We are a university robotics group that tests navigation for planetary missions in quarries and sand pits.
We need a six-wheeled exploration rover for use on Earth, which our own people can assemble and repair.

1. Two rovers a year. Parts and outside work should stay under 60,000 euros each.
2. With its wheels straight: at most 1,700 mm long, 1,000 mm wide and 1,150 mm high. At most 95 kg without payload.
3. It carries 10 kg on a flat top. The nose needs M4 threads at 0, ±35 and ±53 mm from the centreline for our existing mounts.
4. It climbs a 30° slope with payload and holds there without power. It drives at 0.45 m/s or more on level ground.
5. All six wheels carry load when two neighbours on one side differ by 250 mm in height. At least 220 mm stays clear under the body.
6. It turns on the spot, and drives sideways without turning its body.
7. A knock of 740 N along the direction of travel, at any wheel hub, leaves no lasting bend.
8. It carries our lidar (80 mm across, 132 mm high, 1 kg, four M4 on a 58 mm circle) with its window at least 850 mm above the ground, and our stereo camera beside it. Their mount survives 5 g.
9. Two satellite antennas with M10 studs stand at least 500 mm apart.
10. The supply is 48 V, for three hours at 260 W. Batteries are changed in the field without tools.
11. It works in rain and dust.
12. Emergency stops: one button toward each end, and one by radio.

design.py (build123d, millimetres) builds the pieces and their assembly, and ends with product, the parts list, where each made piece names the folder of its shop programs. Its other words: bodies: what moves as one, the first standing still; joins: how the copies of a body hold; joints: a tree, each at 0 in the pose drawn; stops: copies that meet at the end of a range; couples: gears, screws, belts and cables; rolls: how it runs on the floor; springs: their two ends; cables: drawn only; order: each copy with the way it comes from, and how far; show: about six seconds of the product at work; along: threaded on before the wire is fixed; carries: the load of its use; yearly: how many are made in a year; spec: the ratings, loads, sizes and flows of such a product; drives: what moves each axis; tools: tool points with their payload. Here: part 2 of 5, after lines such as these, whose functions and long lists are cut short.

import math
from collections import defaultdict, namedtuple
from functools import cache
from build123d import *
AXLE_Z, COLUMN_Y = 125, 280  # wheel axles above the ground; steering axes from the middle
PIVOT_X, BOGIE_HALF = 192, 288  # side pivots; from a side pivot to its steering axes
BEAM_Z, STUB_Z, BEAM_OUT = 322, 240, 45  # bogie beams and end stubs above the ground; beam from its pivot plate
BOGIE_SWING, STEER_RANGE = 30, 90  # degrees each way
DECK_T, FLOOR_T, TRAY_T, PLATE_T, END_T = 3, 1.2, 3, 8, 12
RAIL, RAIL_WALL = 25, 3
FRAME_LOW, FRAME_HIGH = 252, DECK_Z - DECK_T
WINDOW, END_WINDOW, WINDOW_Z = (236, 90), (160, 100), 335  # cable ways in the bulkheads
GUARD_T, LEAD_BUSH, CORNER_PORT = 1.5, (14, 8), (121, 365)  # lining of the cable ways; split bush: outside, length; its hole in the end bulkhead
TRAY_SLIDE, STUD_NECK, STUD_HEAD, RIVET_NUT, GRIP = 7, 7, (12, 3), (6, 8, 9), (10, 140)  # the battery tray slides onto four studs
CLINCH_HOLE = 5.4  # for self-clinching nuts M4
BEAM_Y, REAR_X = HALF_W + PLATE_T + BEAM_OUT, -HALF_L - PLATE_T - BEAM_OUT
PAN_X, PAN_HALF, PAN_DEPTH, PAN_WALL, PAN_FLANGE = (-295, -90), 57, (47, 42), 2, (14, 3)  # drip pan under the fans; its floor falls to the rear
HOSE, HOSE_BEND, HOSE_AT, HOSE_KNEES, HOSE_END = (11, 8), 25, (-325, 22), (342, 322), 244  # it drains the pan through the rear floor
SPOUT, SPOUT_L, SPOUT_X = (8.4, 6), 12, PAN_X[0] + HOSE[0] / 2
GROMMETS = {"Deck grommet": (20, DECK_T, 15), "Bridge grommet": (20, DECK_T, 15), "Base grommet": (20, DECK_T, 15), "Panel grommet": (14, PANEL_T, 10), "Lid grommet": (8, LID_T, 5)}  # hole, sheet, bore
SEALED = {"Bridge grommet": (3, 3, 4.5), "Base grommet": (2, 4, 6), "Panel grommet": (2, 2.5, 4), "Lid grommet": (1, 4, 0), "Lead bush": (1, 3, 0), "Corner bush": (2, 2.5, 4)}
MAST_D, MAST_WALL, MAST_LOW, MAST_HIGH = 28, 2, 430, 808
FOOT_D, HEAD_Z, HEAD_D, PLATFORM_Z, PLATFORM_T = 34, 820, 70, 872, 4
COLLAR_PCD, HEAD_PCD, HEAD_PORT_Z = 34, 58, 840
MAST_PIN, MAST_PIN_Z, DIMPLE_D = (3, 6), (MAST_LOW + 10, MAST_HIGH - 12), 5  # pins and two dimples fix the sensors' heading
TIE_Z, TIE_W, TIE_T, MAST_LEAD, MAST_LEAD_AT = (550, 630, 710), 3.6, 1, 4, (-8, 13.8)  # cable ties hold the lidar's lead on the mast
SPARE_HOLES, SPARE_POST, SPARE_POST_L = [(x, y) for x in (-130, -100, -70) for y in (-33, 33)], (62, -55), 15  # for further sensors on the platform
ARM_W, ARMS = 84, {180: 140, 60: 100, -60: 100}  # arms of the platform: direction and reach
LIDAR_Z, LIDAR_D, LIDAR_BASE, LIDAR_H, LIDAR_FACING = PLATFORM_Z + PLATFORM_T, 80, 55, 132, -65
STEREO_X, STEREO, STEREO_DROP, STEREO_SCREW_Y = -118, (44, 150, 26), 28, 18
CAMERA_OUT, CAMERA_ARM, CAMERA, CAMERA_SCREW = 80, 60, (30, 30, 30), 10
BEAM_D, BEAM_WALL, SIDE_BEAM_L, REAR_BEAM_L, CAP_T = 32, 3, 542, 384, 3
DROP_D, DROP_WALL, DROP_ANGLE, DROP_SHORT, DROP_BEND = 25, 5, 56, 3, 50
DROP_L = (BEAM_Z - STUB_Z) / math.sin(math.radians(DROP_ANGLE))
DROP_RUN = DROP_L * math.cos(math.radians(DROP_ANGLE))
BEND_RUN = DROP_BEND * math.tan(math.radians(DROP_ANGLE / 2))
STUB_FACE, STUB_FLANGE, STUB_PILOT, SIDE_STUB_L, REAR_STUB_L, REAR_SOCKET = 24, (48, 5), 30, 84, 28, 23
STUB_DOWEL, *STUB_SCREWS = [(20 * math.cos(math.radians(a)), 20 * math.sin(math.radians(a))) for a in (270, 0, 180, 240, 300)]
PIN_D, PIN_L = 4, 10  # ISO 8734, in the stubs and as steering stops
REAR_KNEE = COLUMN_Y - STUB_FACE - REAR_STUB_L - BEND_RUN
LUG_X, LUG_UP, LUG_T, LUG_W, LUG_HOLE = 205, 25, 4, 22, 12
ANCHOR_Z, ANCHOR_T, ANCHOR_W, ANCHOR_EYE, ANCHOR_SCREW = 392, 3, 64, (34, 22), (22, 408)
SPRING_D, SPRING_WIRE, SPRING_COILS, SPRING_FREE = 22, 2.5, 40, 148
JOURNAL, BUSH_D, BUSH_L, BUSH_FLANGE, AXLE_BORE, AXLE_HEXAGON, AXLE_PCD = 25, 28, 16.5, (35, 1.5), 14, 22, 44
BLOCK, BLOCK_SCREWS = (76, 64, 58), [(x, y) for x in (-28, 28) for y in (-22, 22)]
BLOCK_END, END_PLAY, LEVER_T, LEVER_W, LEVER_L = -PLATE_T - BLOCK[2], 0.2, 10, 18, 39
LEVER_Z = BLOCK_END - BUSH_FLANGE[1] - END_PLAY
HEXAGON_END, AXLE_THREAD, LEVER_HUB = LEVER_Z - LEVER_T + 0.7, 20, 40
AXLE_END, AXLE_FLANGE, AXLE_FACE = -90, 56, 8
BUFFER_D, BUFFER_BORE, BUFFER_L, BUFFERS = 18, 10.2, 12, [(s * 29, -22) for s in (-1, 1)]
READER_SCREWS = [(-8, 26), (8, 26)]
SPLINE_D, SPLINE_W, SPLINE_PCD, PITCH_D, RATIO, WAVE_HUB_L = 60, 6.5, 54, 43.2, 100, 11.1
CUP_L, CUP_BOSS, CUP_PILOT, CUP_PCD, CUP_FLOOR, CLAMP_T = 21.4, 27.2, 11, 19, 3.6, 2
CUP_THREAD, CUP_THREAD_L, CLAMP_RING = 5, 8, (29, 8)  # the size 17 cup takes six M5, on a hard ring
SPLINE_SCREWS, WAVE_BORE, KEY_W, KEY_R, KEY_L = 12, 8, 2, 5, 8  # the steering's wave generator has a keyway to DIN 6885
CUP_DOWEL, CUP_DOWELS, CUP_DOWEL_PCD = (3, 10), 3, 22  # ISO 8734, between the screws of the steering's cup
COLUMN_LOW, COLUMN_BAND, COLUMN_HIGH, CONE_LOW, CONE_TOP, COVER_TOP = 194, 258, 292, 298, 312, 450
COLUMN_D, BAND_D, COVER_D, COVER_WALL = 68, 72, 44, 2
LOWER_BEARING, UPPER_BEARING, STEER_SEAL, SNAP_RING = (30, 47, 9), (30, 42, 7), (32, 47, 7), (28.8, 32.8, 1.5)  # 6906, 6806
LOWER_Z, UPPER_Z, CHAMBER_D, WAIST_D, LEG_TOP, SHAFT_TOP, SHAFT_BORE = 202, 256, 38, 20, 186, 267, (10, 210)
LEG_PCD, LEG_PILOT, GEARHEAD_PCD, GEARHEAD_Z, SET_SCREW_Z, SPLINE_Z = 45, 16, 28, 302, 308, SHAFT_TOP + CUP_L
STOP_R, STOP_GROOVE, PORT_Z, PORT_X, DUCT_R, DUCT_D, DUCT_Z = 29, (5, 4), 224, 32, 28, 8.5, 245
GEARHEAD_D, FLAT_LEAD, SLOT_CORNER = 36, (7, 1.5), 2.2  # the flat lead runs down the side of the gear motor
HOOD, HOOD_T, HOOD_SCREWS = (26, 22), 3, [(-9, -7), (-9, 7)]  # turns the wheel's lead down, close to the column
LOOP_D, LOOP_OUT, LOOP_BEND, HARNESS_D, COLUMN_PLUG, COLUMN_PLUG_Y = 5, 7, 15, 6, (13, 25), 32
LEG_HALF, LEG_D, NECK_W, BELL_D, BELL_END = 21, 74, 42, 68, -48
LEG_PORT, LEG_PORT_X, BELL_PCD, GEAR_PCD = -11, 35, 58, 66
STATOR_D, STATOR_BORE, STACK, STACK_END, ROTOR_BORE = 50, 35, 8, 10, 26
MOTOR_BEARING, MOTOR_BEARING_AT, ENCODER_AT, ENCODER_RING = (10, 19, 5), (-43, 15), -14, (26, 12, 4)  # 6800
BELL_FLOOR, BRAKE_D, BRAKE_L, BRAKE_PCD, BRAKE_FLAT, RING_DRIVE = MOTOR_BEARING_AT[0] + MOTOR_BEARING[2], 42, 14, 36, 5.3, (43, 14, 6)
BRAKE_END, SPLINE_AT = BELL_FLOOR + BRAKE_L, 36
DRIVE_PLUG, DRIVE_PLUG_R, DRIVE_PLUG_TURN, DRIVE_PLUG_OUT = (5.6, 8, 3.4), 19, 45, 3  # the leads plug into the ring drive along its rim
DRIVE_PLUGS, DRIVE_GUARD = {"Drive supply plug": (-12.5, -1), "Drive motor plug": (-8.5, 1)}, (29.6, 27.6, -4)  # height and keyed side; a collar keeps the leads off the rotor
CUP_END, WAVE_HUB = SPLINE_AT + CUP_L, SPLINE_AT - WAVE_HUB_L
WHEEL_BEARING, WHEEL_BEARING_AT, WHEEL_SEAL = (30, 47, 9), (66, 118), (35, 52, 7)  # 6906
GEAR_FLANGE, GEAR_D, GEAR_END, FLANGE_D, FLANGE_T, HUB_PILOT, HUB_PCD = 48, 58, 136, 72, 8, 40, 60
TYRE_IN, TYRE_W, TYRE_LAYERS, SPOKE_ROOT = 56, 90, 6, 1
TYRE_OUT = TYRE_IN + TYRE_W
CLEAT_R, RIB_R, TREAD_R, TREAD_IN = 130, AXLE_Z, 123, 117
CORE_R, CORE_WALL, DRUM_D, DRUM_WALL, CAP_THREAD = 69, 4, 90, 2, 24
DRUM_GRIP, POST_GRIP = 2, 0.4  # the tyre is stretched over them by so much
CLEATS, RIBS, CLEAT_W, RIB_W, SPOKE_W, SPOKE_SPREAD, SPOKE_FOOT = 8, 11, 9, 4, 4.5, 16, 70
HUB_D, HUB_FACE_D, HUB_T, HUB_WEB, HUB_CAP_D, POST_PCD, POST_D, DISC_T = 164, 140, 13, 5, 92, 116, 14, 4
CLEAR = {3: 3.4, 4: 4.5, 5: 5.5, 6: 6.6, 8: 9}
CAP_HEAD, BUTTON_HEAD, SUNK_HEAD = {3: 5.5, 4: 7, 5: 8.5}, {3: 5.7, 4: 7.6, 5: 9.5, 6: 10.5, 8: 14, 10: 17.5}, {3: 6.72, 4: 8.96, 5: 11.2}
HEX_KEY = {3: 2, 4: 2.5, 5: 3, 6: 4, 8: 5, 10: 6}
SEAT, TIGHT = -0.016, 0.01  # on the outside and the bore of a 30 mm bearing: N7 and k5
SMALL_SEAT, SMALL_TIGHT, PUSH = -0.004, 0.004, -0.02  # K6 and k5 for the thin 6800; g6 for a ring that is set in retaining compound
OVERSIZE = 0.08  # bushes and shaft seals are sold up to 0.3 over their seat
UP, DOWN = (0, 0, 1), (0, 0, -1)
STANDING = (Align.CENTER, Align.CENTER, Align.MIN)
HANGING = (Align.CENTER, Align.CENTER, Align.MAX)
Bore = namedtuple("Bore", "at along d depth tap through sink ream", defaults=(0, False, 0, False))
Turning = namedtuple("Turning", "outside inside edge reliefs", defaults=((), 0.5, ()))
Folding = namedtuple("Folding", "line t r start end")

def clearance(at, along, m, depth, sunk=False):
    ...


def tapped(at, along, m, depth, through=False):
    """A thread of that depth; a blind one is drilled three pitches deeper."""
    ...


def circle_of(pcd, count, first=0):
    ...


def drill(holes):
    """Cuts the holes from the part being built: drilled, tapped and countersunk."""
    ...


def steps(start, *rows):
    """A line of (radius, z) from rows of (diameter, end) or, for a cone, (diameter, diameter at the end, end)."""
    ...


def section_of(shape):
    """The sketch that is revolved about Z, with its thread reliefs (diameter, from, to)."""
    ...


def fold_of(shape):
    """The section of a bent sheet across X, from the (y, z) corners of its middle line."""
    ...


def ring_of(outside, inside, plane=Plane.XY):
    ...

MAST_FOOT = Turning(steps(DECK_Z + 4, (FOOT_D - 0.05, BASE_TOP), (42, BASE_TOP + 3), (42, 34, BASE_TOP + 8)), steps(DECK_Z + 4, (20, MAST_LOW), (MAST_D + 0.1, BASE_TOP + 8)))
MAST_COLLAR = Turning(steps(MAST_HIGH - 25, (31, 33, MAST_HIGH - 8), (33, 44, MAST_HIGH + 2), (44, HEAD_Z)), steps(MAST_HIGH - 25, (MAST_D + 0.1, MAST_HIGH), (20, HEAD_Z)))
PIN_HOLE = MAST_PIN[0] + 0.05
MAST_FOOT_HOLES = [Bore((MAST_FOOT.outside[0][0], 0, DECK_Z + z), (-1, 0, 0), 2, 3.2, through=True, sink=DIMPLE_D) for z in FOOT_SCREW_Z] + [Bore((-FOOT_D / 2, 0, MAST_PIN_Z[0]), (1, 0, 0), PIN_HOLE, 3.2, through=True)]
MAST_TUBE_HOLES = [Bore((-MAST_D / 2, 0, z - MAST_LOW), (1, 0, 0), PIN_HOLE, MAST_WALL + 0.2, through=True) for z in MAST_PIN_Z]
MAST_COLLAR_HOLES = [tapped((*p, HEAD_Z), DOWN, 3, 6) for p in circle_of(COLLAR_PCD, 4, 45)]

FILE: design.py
MAST_COLLAR_HOLES += [Bore((-FOOT_D / 2, 0, MAST_PIN_Z[1]), (1, 0, 0), PIN_HOLE, 3.2, through=True), Bore((COLLAR_PCD / 2, 0, HEAD_Z), DOWN, PIN_HOLE, MAST_PIN[1] / 2 + 0.5)]
MAST_HEAD = Turning(steps(HEAD_Z, (HEAD_D - 6, HEAD_D, HEAD_Z + 3), (HEAD_D, PLATFORM_Z)), steps(HEAD_Z, (20, HEAD_Z + 5), (48, PLATFORM_Z)))
MAST_HEAD_HOLES = [clearance((*p, HEAD_Z + 5), DOWN, 3, 5) for p in circle_of(COLLAR_PCD, 4, 45)] + [clearance((*p, PLATFORM_Z), DOWN, 4, PLATFORM_Z - HEAD_Z) for p in circle_of(HEAD_PCD, 4, 45)]
MAST_HEAD_HOLES += [Bore((s * HEAD_D / 2, 0, HEAD_PORT_Z), (-s, 0, 0), LEAD_BUSH[0], 13, through=True) for s in (-1, 1)]  # they pass the cameras' USB-C plugs
MAST_HEAD_HOLES += [Bore((COLLAR_PCD / 2, 0, HEAD_Z), UP, PIN_HOLE, 5, through=True)]


def make_mast_foot():
    with BuildPart() as foot:
        revolve(section_of(MAST_FOOT), Axis.Z)
        drill(MAST_FOOT_HOLES)
    return foot.part


def make_mast_tube():
    with BuildPart() as tube:
        extrude(ring_of(MAST_D, MAST_D - 2 * MAST_WALL), MAST_HIGH - MAST_LOW)
        drill(MAST_TUBE_HOLES)
    return tube.part


def make_mast_collar():
    with BuildPart() as collar:
        revolve(section_of(MAST_COLLAR), Axis.Z)
        drill(MAST_COLLAR_HOLES)
    return collar.part


def make_mast_head():
    with BuildPart() as head:
        revolve(section_of(MAST_HEAD), Axis.Z)
        drill(MAST_HEAD_HOLES)
    return head.part


STEREO_SCREWS = [(STEREO_X, -STEREO_SCREW_Y), (STEREO_X, STEREO_SCREW_Y)]
CAMERA_SCREWS = [circle_of(2 * (CAMERA_OUT + s * CAMERA_SCREW), 1, CAMERA_ARM)[0] for s in (-1, 1)]
IMU, IMU_SCREWS = (30, 30, 16), [(-10, 0), (10, 0)]  # hangs in the mast head
PLATFORM_HOLES = [clearance((*p, PLATFORM_T), DOWN, 3, PLATFORM_T, True) for p in (*IMU_SCREWS, SPARE_POST)]


def platform_outline():
    with BuildSketch() as outline:
        for angle, reach in ARMS.items():
            Rectangle(reach, ARM_W, rotation=angle, align=(Align.MIN, Align.CENTER))
        fillet(outline.vertices(), 4)
        for m, spots in ((4, circle_of(HEAD_PCD, 4, 45) + STEREO_SCREWS), (3, CAMERA_SCREWS + SPARE_HOLES)):
            with Locations(*spots):
                Circle(CLEAR[m] / 2, mode=Mode.SUBTRACT)
    return outline.sketch


def make_sensor_platform():
    with BuildPart() as plate:
        extrude(platform_outline(), PLATFORM_T)
        drill(PLATFORM_HOLES)
    return plate.part


def make_camera_bracket():
    with BuildPart() as bracket:
        with BuildSketch(Plane.XZ):
            Polygon((-16, 0), (70, 0), (70, -6), (34, -18), (22, -STEREO_DROP), (-18, -STEREO_DROP), (-8, -16), (-16, -6), align=None)
        extrude(amount=STEREO_SCREW_Y + 10, both=True)
        with Locations((0, 0, -STEREO_DROP / 2)):  # lightening window
            Box(160, 18, 12, mode=Mode.SUBTRACT)
        drill([clearance((0, y, 0), DOWN, 4, STEREO_DROP) for _, y in STEREO_SCREWS])
    return bracket.part


# ---------------------------------------------------------------- Bogies: TIG-welded tubes
# Each is welded in a jig with 4643 filler, solution-treated, quenched and aged back to T6 as one; then its seats are milled and drilled in line.
# The stated knock puts 190 MPa into the rear drop tube and 180 into the beam, against a yield of 240. The caps are bonded in once the harnesses are through.
def beam_holes(drop_at):
    """The beam lies along X; its pivot is toward +y."""
    slope = math.radians(DROP_ANGLE)
    holes = [Bore((0, BEAM_D / 2, 0), (0, -1, 0), 18, 9)]
    for s in (-1, 1):
        way = Vector(-s * math.cos(slope), 0, math.sin(slope))
        holes.append(Bore(tuple(Vector(s * drop_at, 0, 0) - way * 30), tuple(way), DROP_D, 30 - DROP_SHORT + 1))
    return holes


SIDE_BEAM_HOLES, REAR_BEAM_HOLES = beam_holes(BOGIE_HALF - DROP_RUN), beam_holes(REAR_KNEE - DROP_RUN)


def beam(length, holes):
    with BuildPart() as tube:
        extrude(ring_of(BEAM_D, BEAM_D - 2 * BEAM_WALL, Plane.YZ), length / 2, both=True)
        drill(holes)
    return tube.part


def make_side_beam():
    return beam(SIDE_BEAM_L, SIDE_BEAM_HOLES)


def make_rear_beam():
    return beam(REAR_BEAM_L, REAR_BEAM_HOLES)


TUBE_CAP = Turning(steps(-3, (BEAM_D - 2 * BEAM_WALL - 0.3, 0), (BEAM_D, 1), (BEAM_D, BEAM_D - 4, CAP_T)), edge=0.3)


def make_tube_cap():
    with BuildPart() as cap:
        revolve(section_of(TUBE_CAP), Axis.Z)
    return cap.part


def make_drop_tube():
    with BuildPart() as tube:
        extrude(ring_of(DROP_D, DROP_D - 2 * DROP_WALL), DROP_L - 2 * DROP_SHORT)
    return tube.part


def make_rear_drop_tube():
    """From its socket in the stub, along +x and up."""
    with BuildPart() as tube:
        with BuildLine(Plane.XZ) as path:
            socket = Line((0, 0), (REAR_SOCKET, 0))
            knee = JernArc((REAR_SOCKET, 0), (1, 0), DROP_BEND, DROP_ANGLE)
            PolarLine(knee @ 1, DROP_L - BEND_RUN - DROP_SHORT, DROP_ANGLE)
        sweep(ring_of(DROP_D, DROP_D - 2 * DROP_WALL, Plane.YZ), path.line)
    return tube.part


def stub_shape(length, bore, stock=0):
    return Turning(steps(-3, (STUB_PILOT - 0.04 + 2 * stock, -stock), STUB_FLANGE, (BEAM_D, length)), steps(-3, (bore, length)), 0.3)


SIDE_STUB, REAR_STUB = (SIDE_STUB_L, BEAM_D - 2 * BEAM_WALL), (REAR_STUB_L, DROP_D + 0.1)  # length, bore
STUB_HOLES = [clearance((*p, 0), UP, 4, STUB_FLANGE[1]) for p in STUB_SCREWS] + [Bore((*STUB_DOWEL, 0), UP, PIN_D + 0.02, STUB_FLANGE[1], through=True, ream=True)]


def stub_socket(lean):
    """The stub points along +z from the steering housing, y up; lean is the way that its drop tube goes."""
    way = Vector(lean * math.cos(math.radians(DROP_ANGLE)), math.sin(math.radians(DROP_ANGLE)), 0)
    return [Bore(tuple(way * (BEAM_D / 2) + Vector(0, 0, COLUMN_Y - STUB_FACE - BEAM_Y)), tuple(-way), DROP_D, BEAM_D / 2 - DROP_SHORT + 1)] if lean else []


def stub(sizes, lean):
    with BuildPart() as end:
        revolve(section_of(stub_shape(*sizes)), Axis.Z)
        drill(STUB_HOLES + stub_socket(lean))
    return end.part


def make_right_hand_stub():
    return stub(SIDE_STUB, 1)


def make_left_hand_stub():
    return stub(SIDE_STUB, -1)


def make_rear_stub():
    return stub(REAR_STUB, 0)


def make_plug_sleeve():
    """Foam beds the column's plug in a side stub"""
    with BuildPart() as sleeve:
        extrude(ring_of(SIDE_STUB[1] + 2, COLUMN_PLUG[0] - 1), 10)
    return sleeve.part


def make_spring_lug():
    with BuildPart() as lug:
        with BuildSketch():
            with Locations((0, LUG_UP)):
                Circle(LUG_W / 2)
                Rectangle(LUG_W, LUG_UP, align=(Align.CENTER, Align.MAX))
                Circle(LUG_HOLE / 2, mode=Mode.SUBTRACT)
            Circle(BEAM_D / 2, mode=Mode.SUBTRACT)
        extrude(amount=LUG_T)
    return lug.part


ANCHOR_FOLD = Folding([(-ANCHOR_T / 2, ANCHOR_SCREW[1] + 8), (-ANCHOR_T / 2, ANCHOR_Z), (-12, ANCHOR_Z)], ANCHOR_T, 3, -ANCHOR_W / 2, ANCHOR_W / 2)
ANCHOR_HOLES = [clearance((s * ANCHOR_SCREW[0], -ANCHOR_T, ANCHOR_SCREW[1]), (0, 1, 0), 5, ANCHOR_T) for s in (-1, 1)]


def anchor_eye():
    """The tongue and its eye, from the end of the bend."""
    with BuildSketch() as eye:
        root = ANCHOR_FOLD.line[-1][0]
        Polygon((-9, -BEAM_OUT), (9, -BEAM_OUT), (9, root - 14), (ANCHOR_W / 2, root), (-ANCHOR_W / 2, root), (-9, root - 14), align=None)
        with Locations((0, -BEAM_OUT)):
            Circle(ANCHOR_EYE[0] / 2)
            Circle(ANCHOR_EYE[1] / 2, mode=Mode.SUBTRACT)
    return eye.sketch


def make_spring_anchor():
    with BuildPart() as anchor:
        extrude(fold_of(ANCHOR_FOLD), ANCHOR_W, (1, 0, 0))
        extrude(Plane.XY.offset(ANCHOR_Z - ANCHOR_T / 2) * anchor_eye(), ANCHOR_T, UP)
        drill(ANCHOR_HOLES)
    return anchor.part


SPRING_FROM, SPRING_TO = Vector(ANCHOR_EYE[1] / 2 - 1.7, 0, ANCHOR_Z), Vector(LUG_X + LUG_T / 2 + 1.9, 0, BEAM_Z + LUG_UP + (LUG_W + LUG_HOLE) / 4 - 0.7)  # the hooks' crowns
SPRING_L = (SPRING_TO - SPRING_FROM).length


def make_bogie_spring():
    r = (SPRING_D - SPRING_WIRE) / 2
    with BuildPart() as spring:
        extrude(ring_of(SPRING_D, SPRING_D - 2 * SPRING_WIRE, Plane.XY.offset(1.3 * r)), SPRING_L - 2.6 * r)
        with Locations((0, 0, r), (0, 0, SPRING_L - r)):
            Torus(r, SPRING_WIRE / 2 - 0.1, rotation=(90, 0, 0))
        split(bisect_by=Plane.XY)  # the fitted length runs between the wire's centres
        split(bisect_by=Plane.XY.offset(SPRING_L), keep=Keep.BOTTOM)
    return spring.part


# ---------------------------------------------------------------- Bogie pivots
BOSS_NECK, SADDLE_END, BOSS_BORE, BOSS_PILOT = 40, BEAM_OUT - 8, 21, (22, 4)
PIVOT_BOSS_HOLES = [tapped((*p, AXLE_FACE), UP, 4, 7.5) for p in circle_of(AXLE_PCD, 6)]
PIVOT_AXLE = Turning(steps(AXLE_END, (18, AXLE_END + 6), (AXLE_THREAD, HEXAGON_END), (JOURNAL, BUSH_FLANGE[1] - PLATE_T), (32, 2), (AXLE_FLANGE, AXLE_FACE), (BOSS_PILOT[0] - 0.04, AXLE_FACE + 3)),
                     steps(AXLE_END, (AXLE_BORE, AXLE_FACE + 3)), reliefs=[(18.4, HEXAGON_END - 2, HEXAGON_END)])
PIVOT_AXLE_HOLES = [clearance((*p, 2), UP, 4, AXLE_FACE - 2, True) for p in circle_of(AXLE_PCD, 6)]
PIVOT_BLOCK_HOLES = [tapped((*p, -PLATE_T), DOWN, 6, 14) for p in BLOCK_SCREWS] + [tapped((*p, BLOCK_END), UP, 10, 16) for p in BUFFERS] + [tapped((*p, BLOCK_END), UP, 3, 8) for p in READER_SCREWS]
BOGIE_STOP = Turning(steps(0, (BUFFER_D, BUFFER_L)), steps(0, (BUFFER_BORE, BUFFER_L)), 0)


def boss_shape(stock=0):
    return Turning(steps(AXLE_FACE - stock, (AXLE_FLANGE, AXLE_FACE + 13), (BOSS_NECK, SADDLE_END)), steps(AXLE_FACE - stock, (BOSS_BORE, SADDLE_END)), 0.3)


def make_pivot_boss():
    with BuildPart() as boss:
        revolve(section_of(boss_shape()), Axis.Z)
        with Locations((0, 0, BEAM_OUT)):  # saddle for the beam
            Cylinder(BEAM_D / 2, AXLE_FLANGE, rotation=(0, 90, 0), mode=Mode.SUBTRACT)
        drill([Bore((0, 0, AXLE_FACE), UP, *BOSS_PILOT), *PIVOT_BOSS_HOLES])
    return boss.part


def make_pivot_axle():
    with BuildPart() as axle:
        revolve(section_of(PIVOT_AXLE), Axis.Z)
        with BuildSketch(Plane.XY.offset(LEVER_Z)):  # hexagon for the stop lever
            Circle(JOURNAL)
            RegularPolygon(AXLE_HEXAGON / 2, 6, major_radius=False, mode=Mode.SUBTRACT)
        extrude(amount=HEXAGON_END - LEVER_Z, mode=Mode.SUBTRACT)
        drill(PIVOT_AXLE_HOLES)
    return axle.part


def make_pivot_block():
    with BuildPart() as block:
        with Locations((0, 0, BLOCK_END)):
            Box(*BLOCK, align=STANDING)
            Cylinder(BUSH_D / 2, BLOCK[2], align=STANDING, mode=Mode.SUBTRACT)
        chamfer(block.edges().filter_by(GeomType.CIRCLE), 0.5)
        drill(PIVOT_BLOCK_HOLES)
    return block.part


def make_stop_lever():
    with BuildPart() as lever:
        with BuildSketch():
            Circle(LEVER_HUB / 2)
            Rectangle(LEVER_W, LEVER_L, align=(Align.CENTER, Align.MAX))
            RegularPolygon(AXLE_HEXAGON / 2 + 0.12, 6, major_radius=False, mode=Mode.SUBTRACT)
            with Locations(*[Vector(p).rotate(Axis.Z, -s * BOGIE_SWING) for s, p in zip((-1, 1), BUFFERS)]):  # it beds on the round stops
                Circle(BUFFER_D / 2 + 0.02, mode=Mode.SUBTRACT)
        extrude(amount=LEVER_T)
    return lever.part


def make_bogie_stop():
    with BuildPart() as stop:
        revolve(section_of(BOGIE_STOP), Axis.Z)
    return stop.part


# ---------------------------------------------------------------- Steering column: its stub lies toward +y, its wheel toward -y
# The spigots and faces of column, motor cover, leg, end bell and gear housing are closed with liquid gasket
# A servo gear motor under the cover turns a strain wave set in the head of the column, whose cup is screwed to the steering shaft
RING_Z, SPLINE_TOP = UPPER_Z + UPPER_BEARING[2], SPLINE_Z + SPLINE_W
STEERING_HOUSING = Turning(steps(COLUMN_LOW, (COLUMN_D, COLUMN_BAND), (BAND_D, COLUMN_HIGH)),
                           steps(COLUMN_LOW, (LOWER_BEARING[1] + SEAT, LOWER_Z + LOWER_BEARING[2]), (CHAMBER_D, UPPER_Z), (UPPER_BEARING[1] + SEAT, SHAFT_TOP - 1), (45, SPLINE_Z), (SPLINE_D, COLUMN_HIGH)))
STUB_SEAT, PORT_SEAT = STUB_FLANGE[0] + 1, 18  # width of the flat for the stub; spot faces of the glands
SPLINE_HOLES = circle_of(SPLINE_PCD, SPLINE_SCREWS, 15)
STEERING_HOUSING_HOLES = [tapped((x, STUB_FACE, STUB_Z + z), (0, -1, 0), 4, 9) for x, z in STUB_SCREWS] + [tapped((*p, SPLINE_Z), DOWN, 3, 7.5) for p in SPLINE_HOLES]
STEERING_HOUSING_HOLES += [tapped((s * PORT_X, 0, PORT_Z), (-s, 0, 0), 12, 14.5, True) for s in (-1, 1)] + [tapped((s * PORT_X, y, PORT_Z - x), (-s, 0, 0), 3, 6.5) for s in (-1, 1) for x, y in HOOD_SCREWS]
DOWEL_HOLE = Bore((-STUB_DOWEL[0], STUB_FACE, STUB_Z + STUB_DOWEL[1]), (0, -1, 0), PIN_D - 0.02, 7, through=True, ream=True)
STEERING_HOUSING_HOLES += [DOWEL_HOLE]
DUCT, DUCT_FOOT = Bore((0, -DUCT_R, SPLINE_Z), DOWN, DUCT_D, SPLINE_Z - DUCT_Z), Bore((0, -12, DUCT_Z), (0, -1, 0), 14, DUCT_R - 9)  # ways of the motor's flat lead
# Slots as wide as the duct take it behind the circular spline, over it, and up beside the gearhead: from, to, depth.
# It is threaded with its contacts crimped on, which are then latched in the column's plug.
DUCT_SLOT, CONE_SLOTS = (26, 33.8, 16), [(16, 33.8, 6.8), (16, 24, 12.3)]
STEERING_SHAFT = Turning(steps(LEG_TOP - 4, (LEG_PILOT - 0.02, LEG_TOP), (COLUMN_D, COLUMN_LOW - 1), (STEER_SEAL[0], LOWER_Z), (LOWER_BEARING[0] + PUSH, SHAFT_TOP), (CUP_PILOT - 0.02, SHAFT_TOP + 3)),
                         [*steps(LEG_TOP - 4, SHAFT_BORE), (0, SHAFT_BORE[1]), (0, SHAFT_TOP + 3)], 0.3,
                         [(WAIST_D, LOWER_Z + LOWER_BEARING[2] + 2, UPPER_Z - 2), (SNAP_RING[0], RING_Z, RING_Z + SNAP_RING[2] + 0.1)])
STEERING_SHAFT_HOLES = [clearance((*p, COLUMN_LOW - 1), DOWN, 5, COLUMN_LOW - 1 - LEG_TOP, True) for p in circle_of(LEG_PCD, 4, 45)] + [tapped((*p, SHAFT_TOP), DOWN, CUP_THREAD, CUP_THREAD_L) for p in circle_of(CUP_PCD, 6)]
STEERING_SHAFT_HOLES += [Bore((0, -STOP_R, COLUMN_LOW - 1), DOWN, PIN_D - 0.02, COLUMN_LOW - 1 - LEG_TOP, through=True, ream=True)]
CUP_DOWEL_AT, CUP_DOWEL_Z = circle_of(CUP_DOWEL_PCD, CUP_DOWELS, 30), SHAFT_TOP + CUP_FLOOR - 0.2 - CUP_DOWEL[1]
STEERING_SHAFT_HOLES += [Bore((*p, SHAFT_TOP), DOWN, CUP_DOWEL[0] - 0.02, SHAFT_TOP - CUP_DOWEL_Z + 0.6, ream=True) for p in CUP_DOWEL_AT]  # the cup's holes are reamed in line with them
CONE_RIM, CONE_FLOOR, CONE_SEAT = COLUMN_HIGH + 0.2, SPLINE_TOP + 1, SPLINE_TOP + 7.5  # its screws clamp the circular spline, so the rim stays clear
MOTOR_CONE = Turning(steps(CONE_RIM, (BAND_D, CONE_LOW), (BAND_D, COVER_D + 4, CONE_TOP)),
                     steps(CONE_RIM, (SPLINE_D, SPLINE_TOP), (45, CONE_FLOOR), (22, GEARHEAD_Z), (41, GEARHEAD_Z + 2), (COVER_D + 0.1, CONE_TOP)), 0.3)
MOTOR_CONE_HOLES = [clearance((*p, CONE_FLOOR), UP, 3, GEARHEAD_Z - CONE_FLOOR, True) for p in circle_of(GEARHEAD_PCD, 4, 45)]
MOTOR_CONE_HOLES += [clearance((*p, SPLINE_TOP), UP, 3, CONE_SEAT - SPLINE_TOP) for p in SPLINE_HOLES]
MOTOR_CONE_HOLES += [tapped((s * 29, 0, SET_SCREW_Z), (-s, 0, 0), 3, 7.5, True) for s in (-1, 1)]
CONE_COUNTERBORES = [Bore((*p, CONE_TOP), DOWN, 6, CONE_TOP - CONE_SEAT) for p in SPLINE_HOLES]
COVER_CAP = Turning(steps(COVER_TOP - 8, (COVER_D - 2 * COVER_WALL - 0.1, COVER_TOP - 3), (COVER_D, COVER_TOP)))


def lead_slot(slot, z):
    with BuildSketch() as outline:
        with Locations((0, -sum(slot[:2]) / 2)):
            RectangleRounded(DUCT_D, slot[1] - slot[0], SLOT_CORNER)
    return Plane.XY.offset(z) * outline.sketch


def make_steering_housing():
    with BuildPart() as housing:
        revolve(section_of(STEERING_HOUSING), Axis.Z)
        with Locations((0, STUB_FACE, STUB_Z)):  # seat and pilot bore of the stub
            Box(2 * BAND_D, BAND_D, STUB_SEAT, align=(Align.CENTER, Align.MIN, Align.CENTER), mode=Mode.SUBTRACT)
            Cylinder(STUB_PILOT / 2, 14, rotation=(90, 0, 0), align=STANDING, mode=Mode.SUBTRACT)
        with Locations(*[Plane((s * PORT_X, 0, PORT_Z), z_dir=(s, 0, 0)).location for s in (-1, 1)]):
            Box(HOOD[0] + 1, HOOD[0] + 1, 5, align=STANDING, mode=Mode.SUBTRACT)  # seats of the hood and the blanking plug
        with BuildSketch(Plane.XY.offset(COLUMN_LOW)):  # the stop pin runs here, and meets the ends one degree past the range
            with BuildLine(mode=Mode.PRIVATE):
                track = CenterArc((0, 0), STOP_R, -90 - STEER_RANGE, 2 * STEER_RANGE)
            SlotArc(track, STOP_GROOVE[0])
        extrude(amount=STOP_GROOVE[1], dir=UP, mode=Mode.SUBTRACT)
        extrude(lead_slot(DUCT_SLOT, COLUMN_HIGH), -DUCT_SLOT[2], mode=Mode.SUBTRACT)
        drill([DUCT, DUCT_FOOT, *STEERING_HOUSING_HOLES])
    return housing.part


def make_steering_shaft():
    with BuildPart() as shaft:
        revolve(section_of(STEERING_SHAFT), Axis.Z)
        drill(STEERING_SHAFT_HOLES)
    return shaft.part


def make_motor_cone():
    with BuildPart() as cone:
        revolve(section_of(MOTOR_CONE), Axis.Z)
        for slot in CONE_SLOTS:
            extrude(lead_slot(slot, CONE_RIM), slot[2], mode=Mode.SUBTRACT)
        drill(MOTOR_CONE_HOLES + CONE_COUNTERBORES)
    return cone.part


def make_lead_hood():
    """The lead is potted in it, and leaves toward +x."""
    mouth, top = HOOD[0] / 2, LOOP_OUT + LOOP_D / 2 + 2
    with BuildPart() as hood:
        with BuildSketch():
            RectangleRounded(*HOOD, 2)
        extrude(amount=HOOD_T)
        with Locations((mouth, 0, LOOP_OUT - LOOP_BEND)):
            Torus(LOOP_BEND, LOOP_D / 2 + 2.2, rotation=(90, 0, 0))
            Torus(LOOP_BEND, LOOP_D / 2 + 0.2, rotation=(90, 0, 0), mode=Mode.SUBTRACT)
        Box(*HOOD, top + 1, align=STANDING, mode=Mode.INTERSECT)
        drill([clearance((*p, HOOD_T), DOWN, 3, HOOD_T) for p in HOOD_SCREWS])
    return hood.part


COVER_L = COVER_TOP - 3 - GEARHEAD_Z - 2


def make_motor_cover():
    with BuildPart() as tube:
        extrude(ring_of(COVER_D, COVER_D - 2 * COVER_WALL), COVER_L)
    return tube.part


def make_cover_cap():
    with BuildPart() as cap:
        revolve(section_of(COVER_CAP), Axis.Z)
    return cap.part


# ---------------------------------------------------------------- Wheel drive: z along the axle, y up
NECK_TOP, SPIGOT_END = LEG_TOP - AXLE_Z, LEG_HALF + 2
LEG_BORES = [(STATOR_D + 0.05, STACK_END), (STATOR_D - 2, MOTOR_BEARING_AT[1]), (MOTOR_BEARING[1] + SMALL_SEAT, MOTOR_BEARING_AT[1] + MOTOR_BEARING[2]), (16, SPIGOT_END)]
GEAR_SCREWS, GEAR_SEAT = circle_of(GEAR_PCD, 6, 30), -6
LEG_COUNTERBORES = [Bore((*p, -LEG_HALF), UP, 6, GEAR_SEAT + LEG_HALF) for p in GEAR_SCREWS]
LEG_HOLES = [tapped((*p, -LEG_HALF), UP, 3, 9) for p in circle_of(BELL_PCD, 4, 45)] + [clearance((*p, GEAR_SEAT), UP, 3, LEG_HALF - GEAR_SEAT) for p in GEAR_SCREWS]
LEG_HOLES += [tapped((x, NECK_TOP, z), (0, -1, 0), 5, 11) for x, z in circle_of(LEG_PCD, 4, 45)] + [tapped((s * LEG_PORT_X, 0, LEG_PORT), (-s, 0, 0), 12, 11.5, True) for s in (-1, 1)]
END_BELL = Turning(steps(BELL_END, (BELL_D - 4, BELL_D, BELL_END + 2), (BELL_D, -LEG_HALF), (STATOR_D + 0.02, 2 - LEG_HALF)),
                   [(0, BELL_END), *steps(MOTOR_BEARING_AT[0] - 1.5, (0, MOTOR_BEARING_AT[0] - 1.5), (15, MOTOR_BEARING_AT[0]), (MOTOR_BEARING[1] + SMALL_SEAT, BELL_FLOOR), (44, 2 - LEG_HALF))])
BELL_SEAT = BELL_END + 3.5
END_BELL_HOLES = [clearance((*p, BELL_SEAT), UP, 3, -LEG_HALF - BELL_SEAT) for p in circle_of(BELL_PCD, 4, 45)]
BRAKE_SCREWS = circle_of(BRAKE_PCD, 3, 90)
BRAKE_HOLES = [tapped((*p, BELL_FLOOR), DOWN, 3, 6) for p in BRAKE_SCREWS]
BELL_COUNTERBORES = [Bore((*p, BELL_END), UP, 6, BELL_SEAT - BELL_END) for p in circle_of(BELL_PCD, 4, 45)]

ROTOR_SHAFT = Turning(steps(MOTOR_BEARING_AT[0], (MOTOR_BEARING[0], BELL_FLOOR + END_PLAY), (ENCODER_RING[1] - 0.03, ENCODER_AT + ENCODER_RING[2]), (14, -2), (ROTOR_BORE + 2, 0), (ROTOR_BORE - 0.03, STACK + 4),
                            (12, MOTOR_BEARING_AT[1]), (MOTOR_BEARING[0] + SMALL_TIGHT, WAVE_HUB), (WAVE_BORE - 0.01, SPLINE_AT - 0.3)), edge=0.3)
ROTOR_SHAFT_HOLE = tapped((0, 0, SPLINE_AT - 0.3), DOWN, 3, 6.5)
SEAL_AT = WHEEL_BEARING_AT[1] + WHEEL_BEARING[2] + 1
GEAR_HOUSING = Turning(steps(LEG_HALF, (LEG_D, GEAR_FLANGE), (GEAR_D, GEAR_END)),
                       steps(LEG_HALF, (SPLINE_D, SPLINE_AT), (49, WHEEL_BEARING_AT[0]), (WHEEL_BEARING[1] + SEAT, WHEEL_BEARING_AT[0] + WHEEL_BEARING[2]), (42, WHEEL_BEARING_AT[1]), (WHEEL_BEARING[1] + SEAT, SEAL_AT), (WHEEL_SEAL[1], GEAR_END)), 0.4)
GEAR_HOUSING_HOLES = [tapped((*p, LEG_HALF), UP, 3, 10) for p in GEAR_SCREWS] + [tapped((*p, SPLINE_AT), UP, 3, 6.5) for p in SPLINE_HOLES]
SPACER_AT = WHEEL_BEARING_AT[0] + WHEEL_BEARING[2]
# The spacer backs the outer bearing while the shaft is pressed in, and takes the nut's force past the balls: it is 0.02 to 0.08 longer than the housing's land.
BEARING_SPACER = Turning(steps(SPACER_AT, (WHEEL_BEARING[0] + 4, WHEEL_BEARING_AT[1])), steps(SPACER_AT, (WHEEL_BEARING[0] + 0.1, WHEEL_BEARING_AT[1])), 0.3)
SHAFT_HOLLOW, CAP_SEAT = 78, TYRE_OUT - 10
OUTPUT_SHAFT = Turning(steps(CUP_END - 3, (CUP_PILOT - 0.02, CUP_END), (WHEEL_BEARING[0] + TIGHT, SEAL_AT - 1), (WHEEL_SEAL[0], TYRE_OUT - FLANGE_T), (FLANGE_D, TYRE_OUT), (HUB_PILOT - 0.02, TYRE_OUT + 4)),
                       [(0, CUP_END - 3), (0, SHAFT_HOLLOW), *steps(SHAFT_HOLLOW, (20, CAP_SEAT), (CAP_THREAD, TYRE_OUT + 4))],
                       reliefs=[(27.6, WHEEL_BEARING_AT[0] + 0.5, WHEEL_BEARING_AT[0] + 3), (WHEEL_BEARING[0] - 0.4, SPACER_AT + 3, WHEEL_BEARING_AT[1] - 3)])
OUTPUT_SHAFT_HOLES = [tapped((*p, CUP_END), UP, CUP_THREAD, CUP_THREAD_L) for p in circle_of(CUP_PCD, 6)] + [tapped((*p, TYRE_OUT), DOWN, 5, FLANGE_T, True) for p in circle_of(HUB_PCD, 6)]


def leg_outline():
    with BuildSketch() as outline:
        Circle(LEG_D / 2)
        Rectangle(NECK_W, NECK_TOP, align=(Align.CENTER, Align.MIN))
        fillet(outline.vertices().filter_by(lambda v: 20 < v.Y < NECK_TOP - 1), 10)
    return outline.sketch


def make_leg():
    with BuildPart() as leg:
        extrude(leg_outline(), LEG_HALF, both=True)
        Cylinder(SPLINE_D / 2 - 0.02, SPIGOT_END, align=STANDING)
        for d, end in LEG_BORES:
            with Locations((0, 0, -LEG_HALF)):
                Cylinder(d / 2, end + LEG_HALF, align=STANDING, mode=Mode.SUBTRACT)
        with Locations(*[Plane((s * LEG_PORT_X, 0, LEG_PORT), z_dir=(s, 0, 0)).location for s in (-1, 1)]):
            Cylinder(PORT_SEAT / 2, 5, align=STANDING, mode=Mode.SUBTRACT)
        drill([*LEG_COUNTERBORES, *LEG_HOLES, Bore((0, NECK_TOP, 0), (0, -1, 0), LEG_PILOT, 5)])
    return leg.part


def make_end_bell():
    with BuildPart() as bell:
        revolve(section_of(END_BELL), Axis.Z)
        drill(END_BELL_HOLES + BELL_COUNTERBORES + BRAKE_HOLES)
    return bell.part


def make_rotor_shaft():
    with BuildPart() as shaft:
        revolve(section_of(ROTOR_SHAFT), Axis.Z)
        with Locations((BRAKE_FLAT, 0, BRAKE_END)):  # flat for the brake's disc
            Box(2, 12, BRAKE_L, align=(Align.MIN, Align.CENTER, Align.MAX), mode=Mode.SUBTRACT)
        drill([ROTOR_SHAFT_HOLE])
    return shaft.part


def make_gear_housing():
    with BuildPart() as housing:
        revolve(section_of(GEAR_HOUSING), Axis.Z)
        drill(GEAR_HOUSING_HOLES)
    return housing.part


def make_output_shaft():
    with BuildPart() as shaft:
        revolve(section_of(OUTPUT_SHAFT), Axis.Z)
        drill(OUTPUT_SHAFT_HOLES)
    return shaft.part


def make_bearing_spacer():
    with BuildPart() as spacer:
        revolve(section_of(BEARING_SPACER), Axis.Z)
    return spacer.part


def make_clamp_ring():
    with BuildPart() as ring:
        with BuildSketch():
            Circle(CLAMP_RING[0] / 2)
            Circle(CLAMP_RING[1] / 2, mode=Mode.SUBTRACT)
            with PolarLocations(CUP_PCD / 2, 6):
                Circle(CLEAR[CUP_THREAD] / 2, mode=Mode.SUBTRACT)
        extrude(amount=CLAMP_T)
    return ring.part


# ---------------------------------------------------------------- Wheel
HUB_FACE = TYRE_OUT + HUB_T
HUB_DISC = Turning(steps(TYRE_OUT, (HUB_D, TYRE_OUT + 4), (HUB_D, HUB_FACE_D, HUB_FACE)), steps(TYRE_OUT, (HUB_PILOT, TYRE_OUT + HUB_WEB), (HUB_CAP_D - 6, HUB_FACE - 4), (HUB_CAP_D, HUB_FACE)))
HUB_DISC_HOLES = [clearance((*p, HUB_FACE), DOWN, 8, HUB_T) for p in circle_of(POST_PCD, 4)] + [clearance((*p, TYRE_OUT + HUB_WEB), DOWN, 5, HUB_WEB) for p in circle_of(HUB_PCD, 6)]
HUB_CAP = Turning(steps(TYRE_OUT - 6, (CAP_THREAD, HUB_FACE - 4), (HUB_CAP_D - 0.4, HUB_FACE - 1)), reliefs=[(21.6, HUB_FACE - 7, HUB_FACE - 4)])
HUB_CAP_HOLES = [Bore((s * 7, 0, HUB_FACE - 1), DOWN, 3, 4) for s in (-1, 1)]  # for a pin spanner
WHEEL_POST = Turning(steps(TYRE_IN, (POST_D, TYRE_OUT)))
WHEEL_POST_HOLES = [tapped((0, 0, TYRE_IN), UP, 4, 14), tapped((0, 0, TYRE_OUT), DOWN, 8, 16)]


def make_tyre_layer():
    """The flexible wheel, 90 Shore A: core, crossed spokes, and tread with ribs and cleats.
    Its section is cut through rubber plate, and the layers are bonded to the full width on the posts, with cold vulcanising cement"""
    sector = 360 / CLEATS
    with BuildPart() as tyre:
        with BuildSketch() as section:
            Circle(TREAD_R)
            Circle(TREAD_IN, mode=Mode.SUBTRACT)
            for s in (-1, 1):
                root, tip = Vector(SPOKE_FOOT, 0).rotate(Axis.Z, -s * SPOKE_SPREAD), Vector(TREAD_IN + 3, 0).rotate(Axis.Z, s * SPOKE_SPREAD)
                with Locations(*[Rot(0, 0, k * sector) * Plane(tip, tip - root, UP).location for k in range(CLEATS)]):
                    Rectangle((tip - root).length + 10, SPOKE_W, align=(Align.MAX, Align.CENTER))
            Circle(CORE_R)
            Circle(CORE_R - CORE_WALL, mode=Mode.SUBTRACT)
            Circle((DRUM_D - DRUM_GRIP) / 2 + CORE_WALL)
            with PolarLocations(POST_PCD / 2, 4):
                Circle((POST_D - POST_GRIP) / 2 + CORE_WALL)
            with PolarLocations(CLEAT_R, CLEATS):
                Rectangle(10, CLEAT_W, align=(Align.MAX, Align.CENTER))
            with Locations(*[Rot(0, 0, (k + (n + 1) / (RIBS + 1)) * sector) * Pos(RIB_R, 0) for k in range(CLEATS) for n in range(RIBS)]):
                Rectangle(5, RIB_W, align=(Align.MAX, Align.CENTER))
            fillet(section.vertices().filter_by(lambda v: math.hypot(v.X, v.Y) < TREAD_IN + 0.1), SPOKE_ROOT)
            Circle((DRUM_D - DRUM_GRIP) / 2, mode=Mode.SUBTRACT)
            with PolarLocations(POST_PCD / 2, 4):
                Circle((POST_D - POST_GRIP) / 2, mode=Mode.SUBTRACT)
        extrude(amount=TYRE_W / TYRE_LAYERS)
    return tyre.part


def make_hub_disc():
    with BuildPart() as disc:
        revolve(section_of(HUB_DISC), Axis.Z)
        drill(HUB_DISC_HOLES)
    return disc.part


def make_hub_cap():
    with BuildPart() as cap:
        revolve(section_of(HUB_CAP), Axis.Z)
        drill(HUB_CAP_HOLES)
    return cap.part


DRUM_L = TYRE_OUT - TYRE_IN - 0.5


def make_wheel_drum():
    with BuildPart() as drum:
        extrude(ring_of(DRUM_D, DRUM_D - 2 * DRUM_WALL), DRUM_L)
    return drum.part


def make_wheel_post():
    with BuildPart() as post:
        revolve(section_of(WHEEL_POST), Axis.Z)
        drill(WHEEL_POST_HOLES)
    return post.part


DISC_HOLES = [clearance((*p, 0), UP, 4, DISC_T, True) for p in circle_of(POST_PCD, 4)]  # flush heads pass the wheel's lead


def make_overload_disc():
    with BuildPart() as disc:
        extrude(ring_of(HUB_D, 80), DISC_T)
        drill(DISC_HOLES)
    return disc.part


# ---------------------------------------------------------------- Bought: fasteners, bearings and seals
def turned(start, *rows, inside=(), edge=0.3):
    return section_of(Turning(steps(start, *rows), steps(start, *inside), edge))


def socket(m, top, depth):
    """Cuts the hexagon socket of a screw."""
    with Locations((0, 0, top)):
        for angle in (0, 60, 120):
            Box(HEX_KEY[m], HEX_KEY[m] / math.sqrt(3), depth, rotation=(0, 0, angle), align=HANGING, mode=Mode.SUBTRACT)


@cache
def make_screw(name):
    """A screw by its standard and size, such as ISO4762 M3x12."""
    standard, size = name.split()
    m, length = map(float, size.lstrip("M").split("x"))
    tip = (0.78 * m, m, 0.11 * m - length)
    with BuildPart() as screw:
        if standard == "ISO4762":
            revolve(turned(-length, tip, (m, 0), (CAP_HEAD[m], m), edge=0), Axis.Z)
            socket(m + 1, m, 0.55 * m)
        elif standard == "ISO7380":
            head = BUTTON_HEAD[m]
            revolve(turned(-length, tip, (m, 0), (head, 0.08 * m), (head, 0.86 * head, 0.3 * m), (0.86 * head, 0.52 * head, 0.55 * m), edge=0), Axis.Z)
            socket(m, 0.55 * m, 0.35 * m)
        elif standard == "ISO10642":
            revolve(turned(-length, tip, (m, (m - SUNK_HEAD[m]) / 2), (m, SUNK_HEAD[m], 0), edge=0), Axis.Z)
            socket(m, 0, 0.35 * m)
        elif standard in ("ISO4026", "ISO4027"):
            revolve(turned(-length, tip if standard == "ISO4026" else (m / 4, m, 3 * m / 8 - length), (m, 0), edge=0), Axis.Z)
            Cylinder(m / 4, 0.4 * m, align=HANGING, mode=Mode.SUBTRACT)
        else:
            revolve(turned(-length, (0.6, m, 2.3 - length), (m, 0), (5.5, 1.4), (5.5, 3.6, 2.4), edge=0), Axis.Z)
    return screw.part


def make_nut(m, flats, height):
    with BuildPart() as nut:
        with BuildSketch():
            RegularPolygon(flats / 2, 6, major_radius=False)
            Circle(m / 2, mode=Mode.SUBTRACT)
        extrude(amount=height)
    return nut.part


def make_ring(outside, inside, height):
    with BuildPart() as ring:
        extrude(ring_of(outside, inside), height)
    return ring.part


def make_lock_nut(m, outside, height):
    with BuildPart() as nut:
        revolve(turned(0, (outside - 6, outside, 1.5), (outside, height), inside=[(m, height)], edge=0), Axis.Z)
        with PolarLocations(outside / 2, 4):
            Box(4, 4, height, align=STANDING, mode=Mode.SUBTRACT)
    return nut.part


def make_bearing_ring(size, outer):
    bore, outside, width = size
    race = bore + 0.32 * (outside - bore)
    with BuildPart() as ring:
        revolve(turned(0, (outside if outer else race, width), inside=[(race + 0.1 if outer else bore, width)]), Axis.Z)
    return ring.part


def make_shaft_seal(size):
    r, outside, w = size[0] / 2, (size[1] + OVERSIZE) / 2, size[2]
    with BuildPart() as seal:
        with BuildSketch(Plane.XZ):
            Polygon((outside - 0.5, 0), (outside, 0.7), (outside, w - 0.7), (outside - 0.5, w), (outside - 2, w), (outside - 2, 2), (r + 2.2, 2), (r + 2.2, w - 0.4), (r + 1.6, w - 0.4), (r, w - 2),
                    (r + 1.4, 2), (r, 0.7), (r, 0.3), (r + 1.5, 0), align=None)
        revolve(axis=Axis.Z)
    return seal.part


def make_pivot_bush():
    with BuildPart() as bush:
        revolve(turned(BUSH_FLANGE[1] - BUSH_L, (BUSH_D + OVERSIZE, 0), BUSH_FLANGE, inside=[(JOURNAL + 0.07, BUSH_FLANGE[1])]), Axis.Z)
    return bush.part


def make_pin(d, length):
    with BuildPart() as pin:
        revolve(turned(0, (d, length), edge=d / 10), Axis.Z)
    return pin.part


def make_snap_ring():
    with BuildPart() as ring:
        extrude(ring_of(SNAP_RING[1], SNAP_RING[0]), SNAP_RING[2])
        Box(SNAP_RING[1], 4, SNAP_RING[2], align=(Align.MIN, Align.CENTER, Align.MIN), mode=Mode.SUBTRACT)
    return ring.part


def make_rivet_nut():
    shank, head, length = RIVET_NUT
    with BuildPart() as nut:
        revolve(turned(0, (head, shank, (head - shank) / 2), (shank, length), inside=[(4.6, RAIL_WALL), (4, length)], edge=0), Axis.Z)
    return nut.part


def make_edge_guard():
    with BuildPart() as strip:
        with BuildSketch():
            with Locations((0, WINDOW_Z)):
                RectangleRounded(*WINDOW, 10)
                RectangleRounded(WINDOW[0] - 2 * GUARD_T, WINDOW[1] - 2 * GUARD_T, 10 - GUARD_T, mode=Mode.SUBTRACT)
        extrude(amount=PLATE_T)
    return strip.part


def make_cable_tie():
    with BuildSketch() as bundle:
        Circle(MAST_D / 2)
        with Locations(MAST_LEAD_AT):
            Circle(MAST_LEAD / 2)
        lead = Vector(MAST_LEAD_AT)
        spread = math.degrees(math.acos((MAST_D - MAST_LEAD) / 2 / lead.length))
        ways = [lead.normalized().rotate(Axis.Z, s * spread) for s in (-1, 1)]
        Polygon(ways[0] * (MAST_D / 2), lead + ways[0] * (MAST_LEAD / 2), lead + ways[1] * (MAST_LEAD / 2), ways[1] * (MAST_D / 2), align=None)
    with BuildPart() as tie:
        with BuildSketch():
            offset(bundle.sketch, TIE_T)
            with Locations(Rot(0, 0, 45) * Pos(MAST_D / 2 + 2, 0)):  # its head
                Rectangle(4, 5)
            add(bundle.sketch, mode=Mode.SUBTRACT)
        extrude(amount=TIE_W)
    return tie.part


def make_clinch_nut():
    with BuildPart() as nut:
        revolve(turned(-0.9, (CLINCH_HOLE, 0), (7.9, 2), inside=[(4, 2)], edge=0), Axis.Z)
    return nut.part


def make_cable_gland():
    with BuildPart() as gland:
        revolve(turned(-8, (12, 5.5), (16.6, 16), (16.6, 12, 22), inside=[(6.5, 22)], edge=0), Axis.Z)
        add(make_nut(12, 15, 3.5))
    return gland.part


def lead_spots(name):
    """Where the leads pass a sealing grommet or bush, along its y."""
    count, _, pitch = SEALED[name]
    return [(0, pitch * (k - (count - 1) / 2)) for k in range(count)]


def make_grommet(name):
    """The sheet's outer face is at 0."""
    hole, sheet, bore = GROMMETS[name]
    with BuildPart() as grommet:
        revolve(turned(-sheet - 2, (hole - 1, 1.12 * hole, -sheet - 0.5), (1.12 * hole, -sheet), (hole, 0), (hole + 3, 2), inside=[(bore, 2)], edge=0), Axis.Z)
        if name in SEALED:
            Cylinder(bore / 2, 2, align=STANDING)
            with Locations(*lead_spots(name)):
                Hole(SEALED[name][1] / 2)
    return grommet.part


def make_lead_bush(name):
    with BuildPart() as bush:
        Cylinder(LEAD_BUSH[0] / 2 + 0.75, LEAD_BUSH[1], align=STANDING)  # squeezed by 12%
        with Locations(*lead_spots(name)):
            Hole(SEALED[name][1] / 2)
    return bush.part


def make_drain_hose():
    top = FRAME_HIGH - PAN_DEPTH[0] - 1
    with BuildPart() as hose:
        with BuildLine(Plane.XZ) as path:
            FilletPolyline((SPOUT_X, top), (SPOUT_X, HOSE_KNEES[0]), (HOSE_AT[0], HOSE_KNEES[1]), (HOSE_AT[0], HOSE_END), radius=HOSE_BEND)
        sweep(ring_of(*HOSE, Plane((SPOUT_X, 0, top))), path.line)
    return hose.part


def make_column_plug():
    with BuildPart() as pair:
        revolve(turned(0, COLUMN_PLUG, edge=1), Axis.Z)
    return pair.part


def make_blanking_plug():
    with BuildPart() as plug:
        revolve(turned(-6, (12, 0), (16, 2.5)), Axis.Z)
        socket(8, 2.5, 4)
    return plug.part


def make_panel_screw():
    with BuildPart() as screw:
        revolve(turned(-6, (3, 0), (6, 5), (12, 7.5)), Axis.Z)
    return screw.part


def make_knurled_screw():
    with BuildPart() as screw:
        revolve(turned(-12, (4, 0), (8, 6), (16, 9.5)), Axis.Z)
    return screw.part


def make_wing_screw():
    with BuildPart() as screw:
        revolve(turned(-10, (4, 0), (10, 7, 5), edge=0), Axis.Z)
        with BuildSketch(Plane.XZ):
            Polygon((-4, 1), (4, 1), (10, 6), (9, 10), (5, 10), (2, 5), (-2, 5), (-5, 10), (-9, 10), (-10, 6), align=None)
        extrude(amount=1, both=True)
    return screw.part


def make_spacer(length, stud):
    with BuildPart() as spacer:
        add(make_nut(3, 5.5, length))
        if stud:
            Cylinder(2, max(length - 8, 3), align=STANDING)
            Cylinder(1.5, stud, align=HANGING)
    return spacer.part


# ---------------------------------------------------------------- Bought: drives and sensors
def make_circular_spline():
    with BuildPart() as ring:
        revolve(turned(SPLINE_AT - SPLINE_W, (SPLINE_D - 0.02, SPLINE_AT), inside=[(PITCH_D + 0.1, SPLINE_AT)], edge=0.4), Axis.Z)
        with Locations(*SPLINE_HOLES):
            Hole(1.75)
    return ring.part


def make_flexspline(dowels=()):
    d = PITCH_D - 0.3
    with BuildPart() as cup:
        revolve(turned(SPLINE_AT - SPLINE_W, (d, CUP_END - 2.4), (d, d - 4, CUP_END - 0.3), (CUP_BOSS, CUP_END), inside=[(CUP_PILOT, CUP_END)], edge=0), Axis.Z)
        revolve(turned(SPLINE_AT - SPLINE_W, (d - 1.5, CUP_END - 2.8), (d - 1.5, d - 5, CUP_END - 1), inside=[(0, CUP_END - CUP_FLOOR), (CUP_BOSS, CUP_END - 1)], edge=0), Axis.Z, mode=Mode.SUBTRACT)
        with PolarLocations(CUP_PCD / 2, 6):
            Hole(CLEAR[CUP_THREAD] / 2)
        drill([Bore((x, -y, CUP_END), DOWN, CUP_DOWEL[0] + 0.01, CUP_FLOOR) for x, y in dowels])
    return cup.part


WAVE_SCREWS = [((9.4, 0, WAVE_HUB + 2.3), (-1, 0, 0)), ((0, 9.4, WAVE_HUB + 2.3), (0, -1, 0))]


def make_wave_generator(keyed):
    with BuildPart() as plug:
        revolve(turned(WAVE_HUB, (18.8, SPLINE_AT - SPLINE_W + 0.3), (PITCH_D - 2.2, SPLINE_AT), inside=[(WAVE_BORE, SPLINE_AT)]), Axis.Z)
        extrude(ring_of(38, 33, Plane.XY.offset(SPLINE_AT - 4)), -3, mode=Mode.SUBTRACT)
        if keyed:
            Box(KEY_R, KEY_W, SPLINE_AT, align=(Align.MIN, Align.CENTER, Align.MIN), mode=Mode.SUBTRACT)
        else:
            drill([Bore(at, along, 3, 7) for at, along in WAVE_SCREWS])
    return plug.part


HALL_AT = STACK_END - STACK - 5.2


def make_motor_stator():
    with BuildPart() as stator:
        revolve(turned(HALL_AT, (44, HALL_AT + 1.2), (46.8, STACK_END - STACK), (STATOR_D, STACK_END), (46.8, STACK_END + 4),
                       inside=[(37.6, STACK_END - STACK), (STATOR_BORE, STACK_END), (37.6, STACK_END + 4)]), Axis.Z)
        with Locations((0, 0, STACK_END - STACK / 2)):
            with PolarLocations(STATOR_BORE / 2, 18):
                Box(2.4, 1.2, STACK, mode=Mode.SUBTRACT)
    return stator.part


def make_motor_rotor():
    return make_ring(STATOR_BORE - 1.2, ROTOR_BORE, STACK + 4)


BRAKE_DISC_AT, BRAKE_LEAD = BRAKE_END - 5, (0, -18)


def make_wheel_brake():
    with BuildPart() as brake:
        revolve(turned(BELL_FLOOR, (BRAKE_D, BRAKE_END), inside=[(16, BRAKE_DISC_AT - 0.1), (31.4, BRAKE_DISC_AT + 2.1), (16, BRAKE_END)]), Axis.Z)
        drill([clearance((*p, BELL_FLOOR), UP, 3, BRAKE_L) for p in BRAKE_SCREWS])
    return brake.part


def make_wheel_brake_disc():
    with BuildPart() as disc:
        revolve(turned(BRAKE_DISC_AT - 5, (15.5, BRAKE_DISC_AT), (31, BRAKE_DISC_AT + 2), (15.5, BRAKE_END - 1), edge=0), Axis.Z)
        with BuildSketch(Plane.XY.offset(BELL_FLOOR)):
            Circle(ENCODER_RING[1] / 2)
            split(bisect_by=Plane.YZ.offset(BRAKE_FLAT + 0.02), keep=Keep.BOTTOM)
        extrude(amount=BRAKE_L, mode=Mode.SUBTRACT)
    return disc.part


DRIVE_FACE = BRAKE_END + RING_DRIVE[2]


def drive_plug_place(z):
    """The back of a plug, which points along its -y."""
    return Rot(0, 0, DRIVE_PLUG_TURN) * Pos(DRIVE_PLUG_R, 0, z)


def make_drive_plug(name):
    with BuildPart() as plug:
        Box(*DRIVE_PLUG, align=(Align.CENTER, Align.MAX, Align.CENTER))
        chamfer(plug.edges().filter_by(Axis.Y).group_by(Axis.Z)[-1].sort_by(Axis.X)[::DRIVE_PLUGS[name][1]][-1], 0.8)  # its key
    return plug.part


def make_wheel_drive():
    plugs = [drive_plug_place(z) * make_drive_plug(name) for name, (z, _) in DRIVE_PLUGS.items()]
    with BuildPart() as drive:
        revolve(turned(BRAKE_END, (RING_DRIVE[0], DRIVE_FACE), DRIVE_GUARD[::2], inside=[(RING_DRIVE[1], ENCODER_AT - 1), DRIVE_GUARD[1:]]), Axis.Z)
        with Locations(drive_plug_place(DRIVE_FACE) * Pos(0, -DRIVE_PLUG_OUT)):  # its double socket
            Box(DRIVE_PLUG[0] + 1.6, DRIVE_PLUG[1] - DRIVE_PLUG_OUT + 1, 12, align=(Align.CENTER, Align.MAX, Align.MIN))
        add(plugs, mode=Mode.SUBTRACT)
        drill([clearance((*p, BRAKE_END), UP, 3, RING_DRIVE[2]) for p in (*BRAKE_SCREWS, BRAKE_LEAD)])
    return drive.part


def make_pivot_reader():
    with BuildPart() as reader:
        with BuildSketch(Plane.YZ):
            Polygon((21, BLOCK_END), (31, BLOCK_END), (31, BLOCK_END - 4), (23, BLOCK_END - 4), (23, AXLE_END), (15.8, AXLE_END), (15.8, AXLE_END + 5.5), (21, AXLE_END + 5.5), align=None)
        extrude(amount=12, both=True)
        drill([clearance((*p, BLOCK_END), DOWN, 3, 4) for p in READER_SCREWS])
    return reader.part


def make_steering_gearmotor():
    with BuildPart() as motor:
        revolve(turned(GEARHEAD_Z - 2, (21.96, GEARHEAD_Z), (GEARHEAD_D, GEARHEAD_Z + 26), (35, GEARHEAD_Z + 112), (32, GEARHEAD_Z + 136)), Axis.Z)
        with Locations((0, -GEARHEAD_D / 2, GEARHEAD_Z + 0.5)):  # its flat lead
            Box(FLAT_LEAD[0], 2 * FLAT_LEAD[1], 113, align=STANDING)
        drill([Bore((0, 0, GEARHEAD_Z - 2), UP, 10.1, 14), *[Bore((*p, GEARHEAD_Z), UP, 3, 7) for p in circle_of(GEARHEAD_PCD, 4, 45)]])
    return motor.part


GEAR_SHAFT_END = SPLINE_Z + 0.3


def make_steering_gearmotor_shaft():
    with BuildPart() as shaft:
        revolve(turned(GEAR_SHAFT_END, (WAVE_BORE - 0.01, SPLINE_Z + WAVE_HUB_L), (10, GEARHEAD_Z + 11.9)), Axis.Z)
        with Locations((0, 0, GEAR_SHAFT_END + 1)):
            Box(KEY_R - 0.2, KEY_W - 0.02, KEY_L, align=(Align.MIN, Align.CENTER, Align.MIN))
        drill([Bore((0, 0, GEAR_SHAFT_END), UP, 3, 7)])
    return shaft.part


LIDAR_WINDOW, LIDAR_WINDOW_Z = (44, 36), LIDAR_BASE + 37


def make_lidar_base():
    with BuildPart() as base:
        revolve(turned(0, (LIDAR_D, LIDAR_BASE - 1), edge=1), Axis.Z)
        drill([Bore((0, 0, LIDAR_BASE), DOWN, 40.2, 16), *[Bore((*p, 0), UP, 4, 12) for p in circle_of(HEAD_PCD, 4, 45)]])
    return base.part


def lidar_window():
    with BuildSketch(Plane.YZ) as window:
        with Locations((0, LIDAR_WINDOW_Z)):
            RectangleRounded(*LIDAR_WINDOW, 13)
    return Pos(LIDAR_D / 2 - 9, 0, 0) * window.sketch
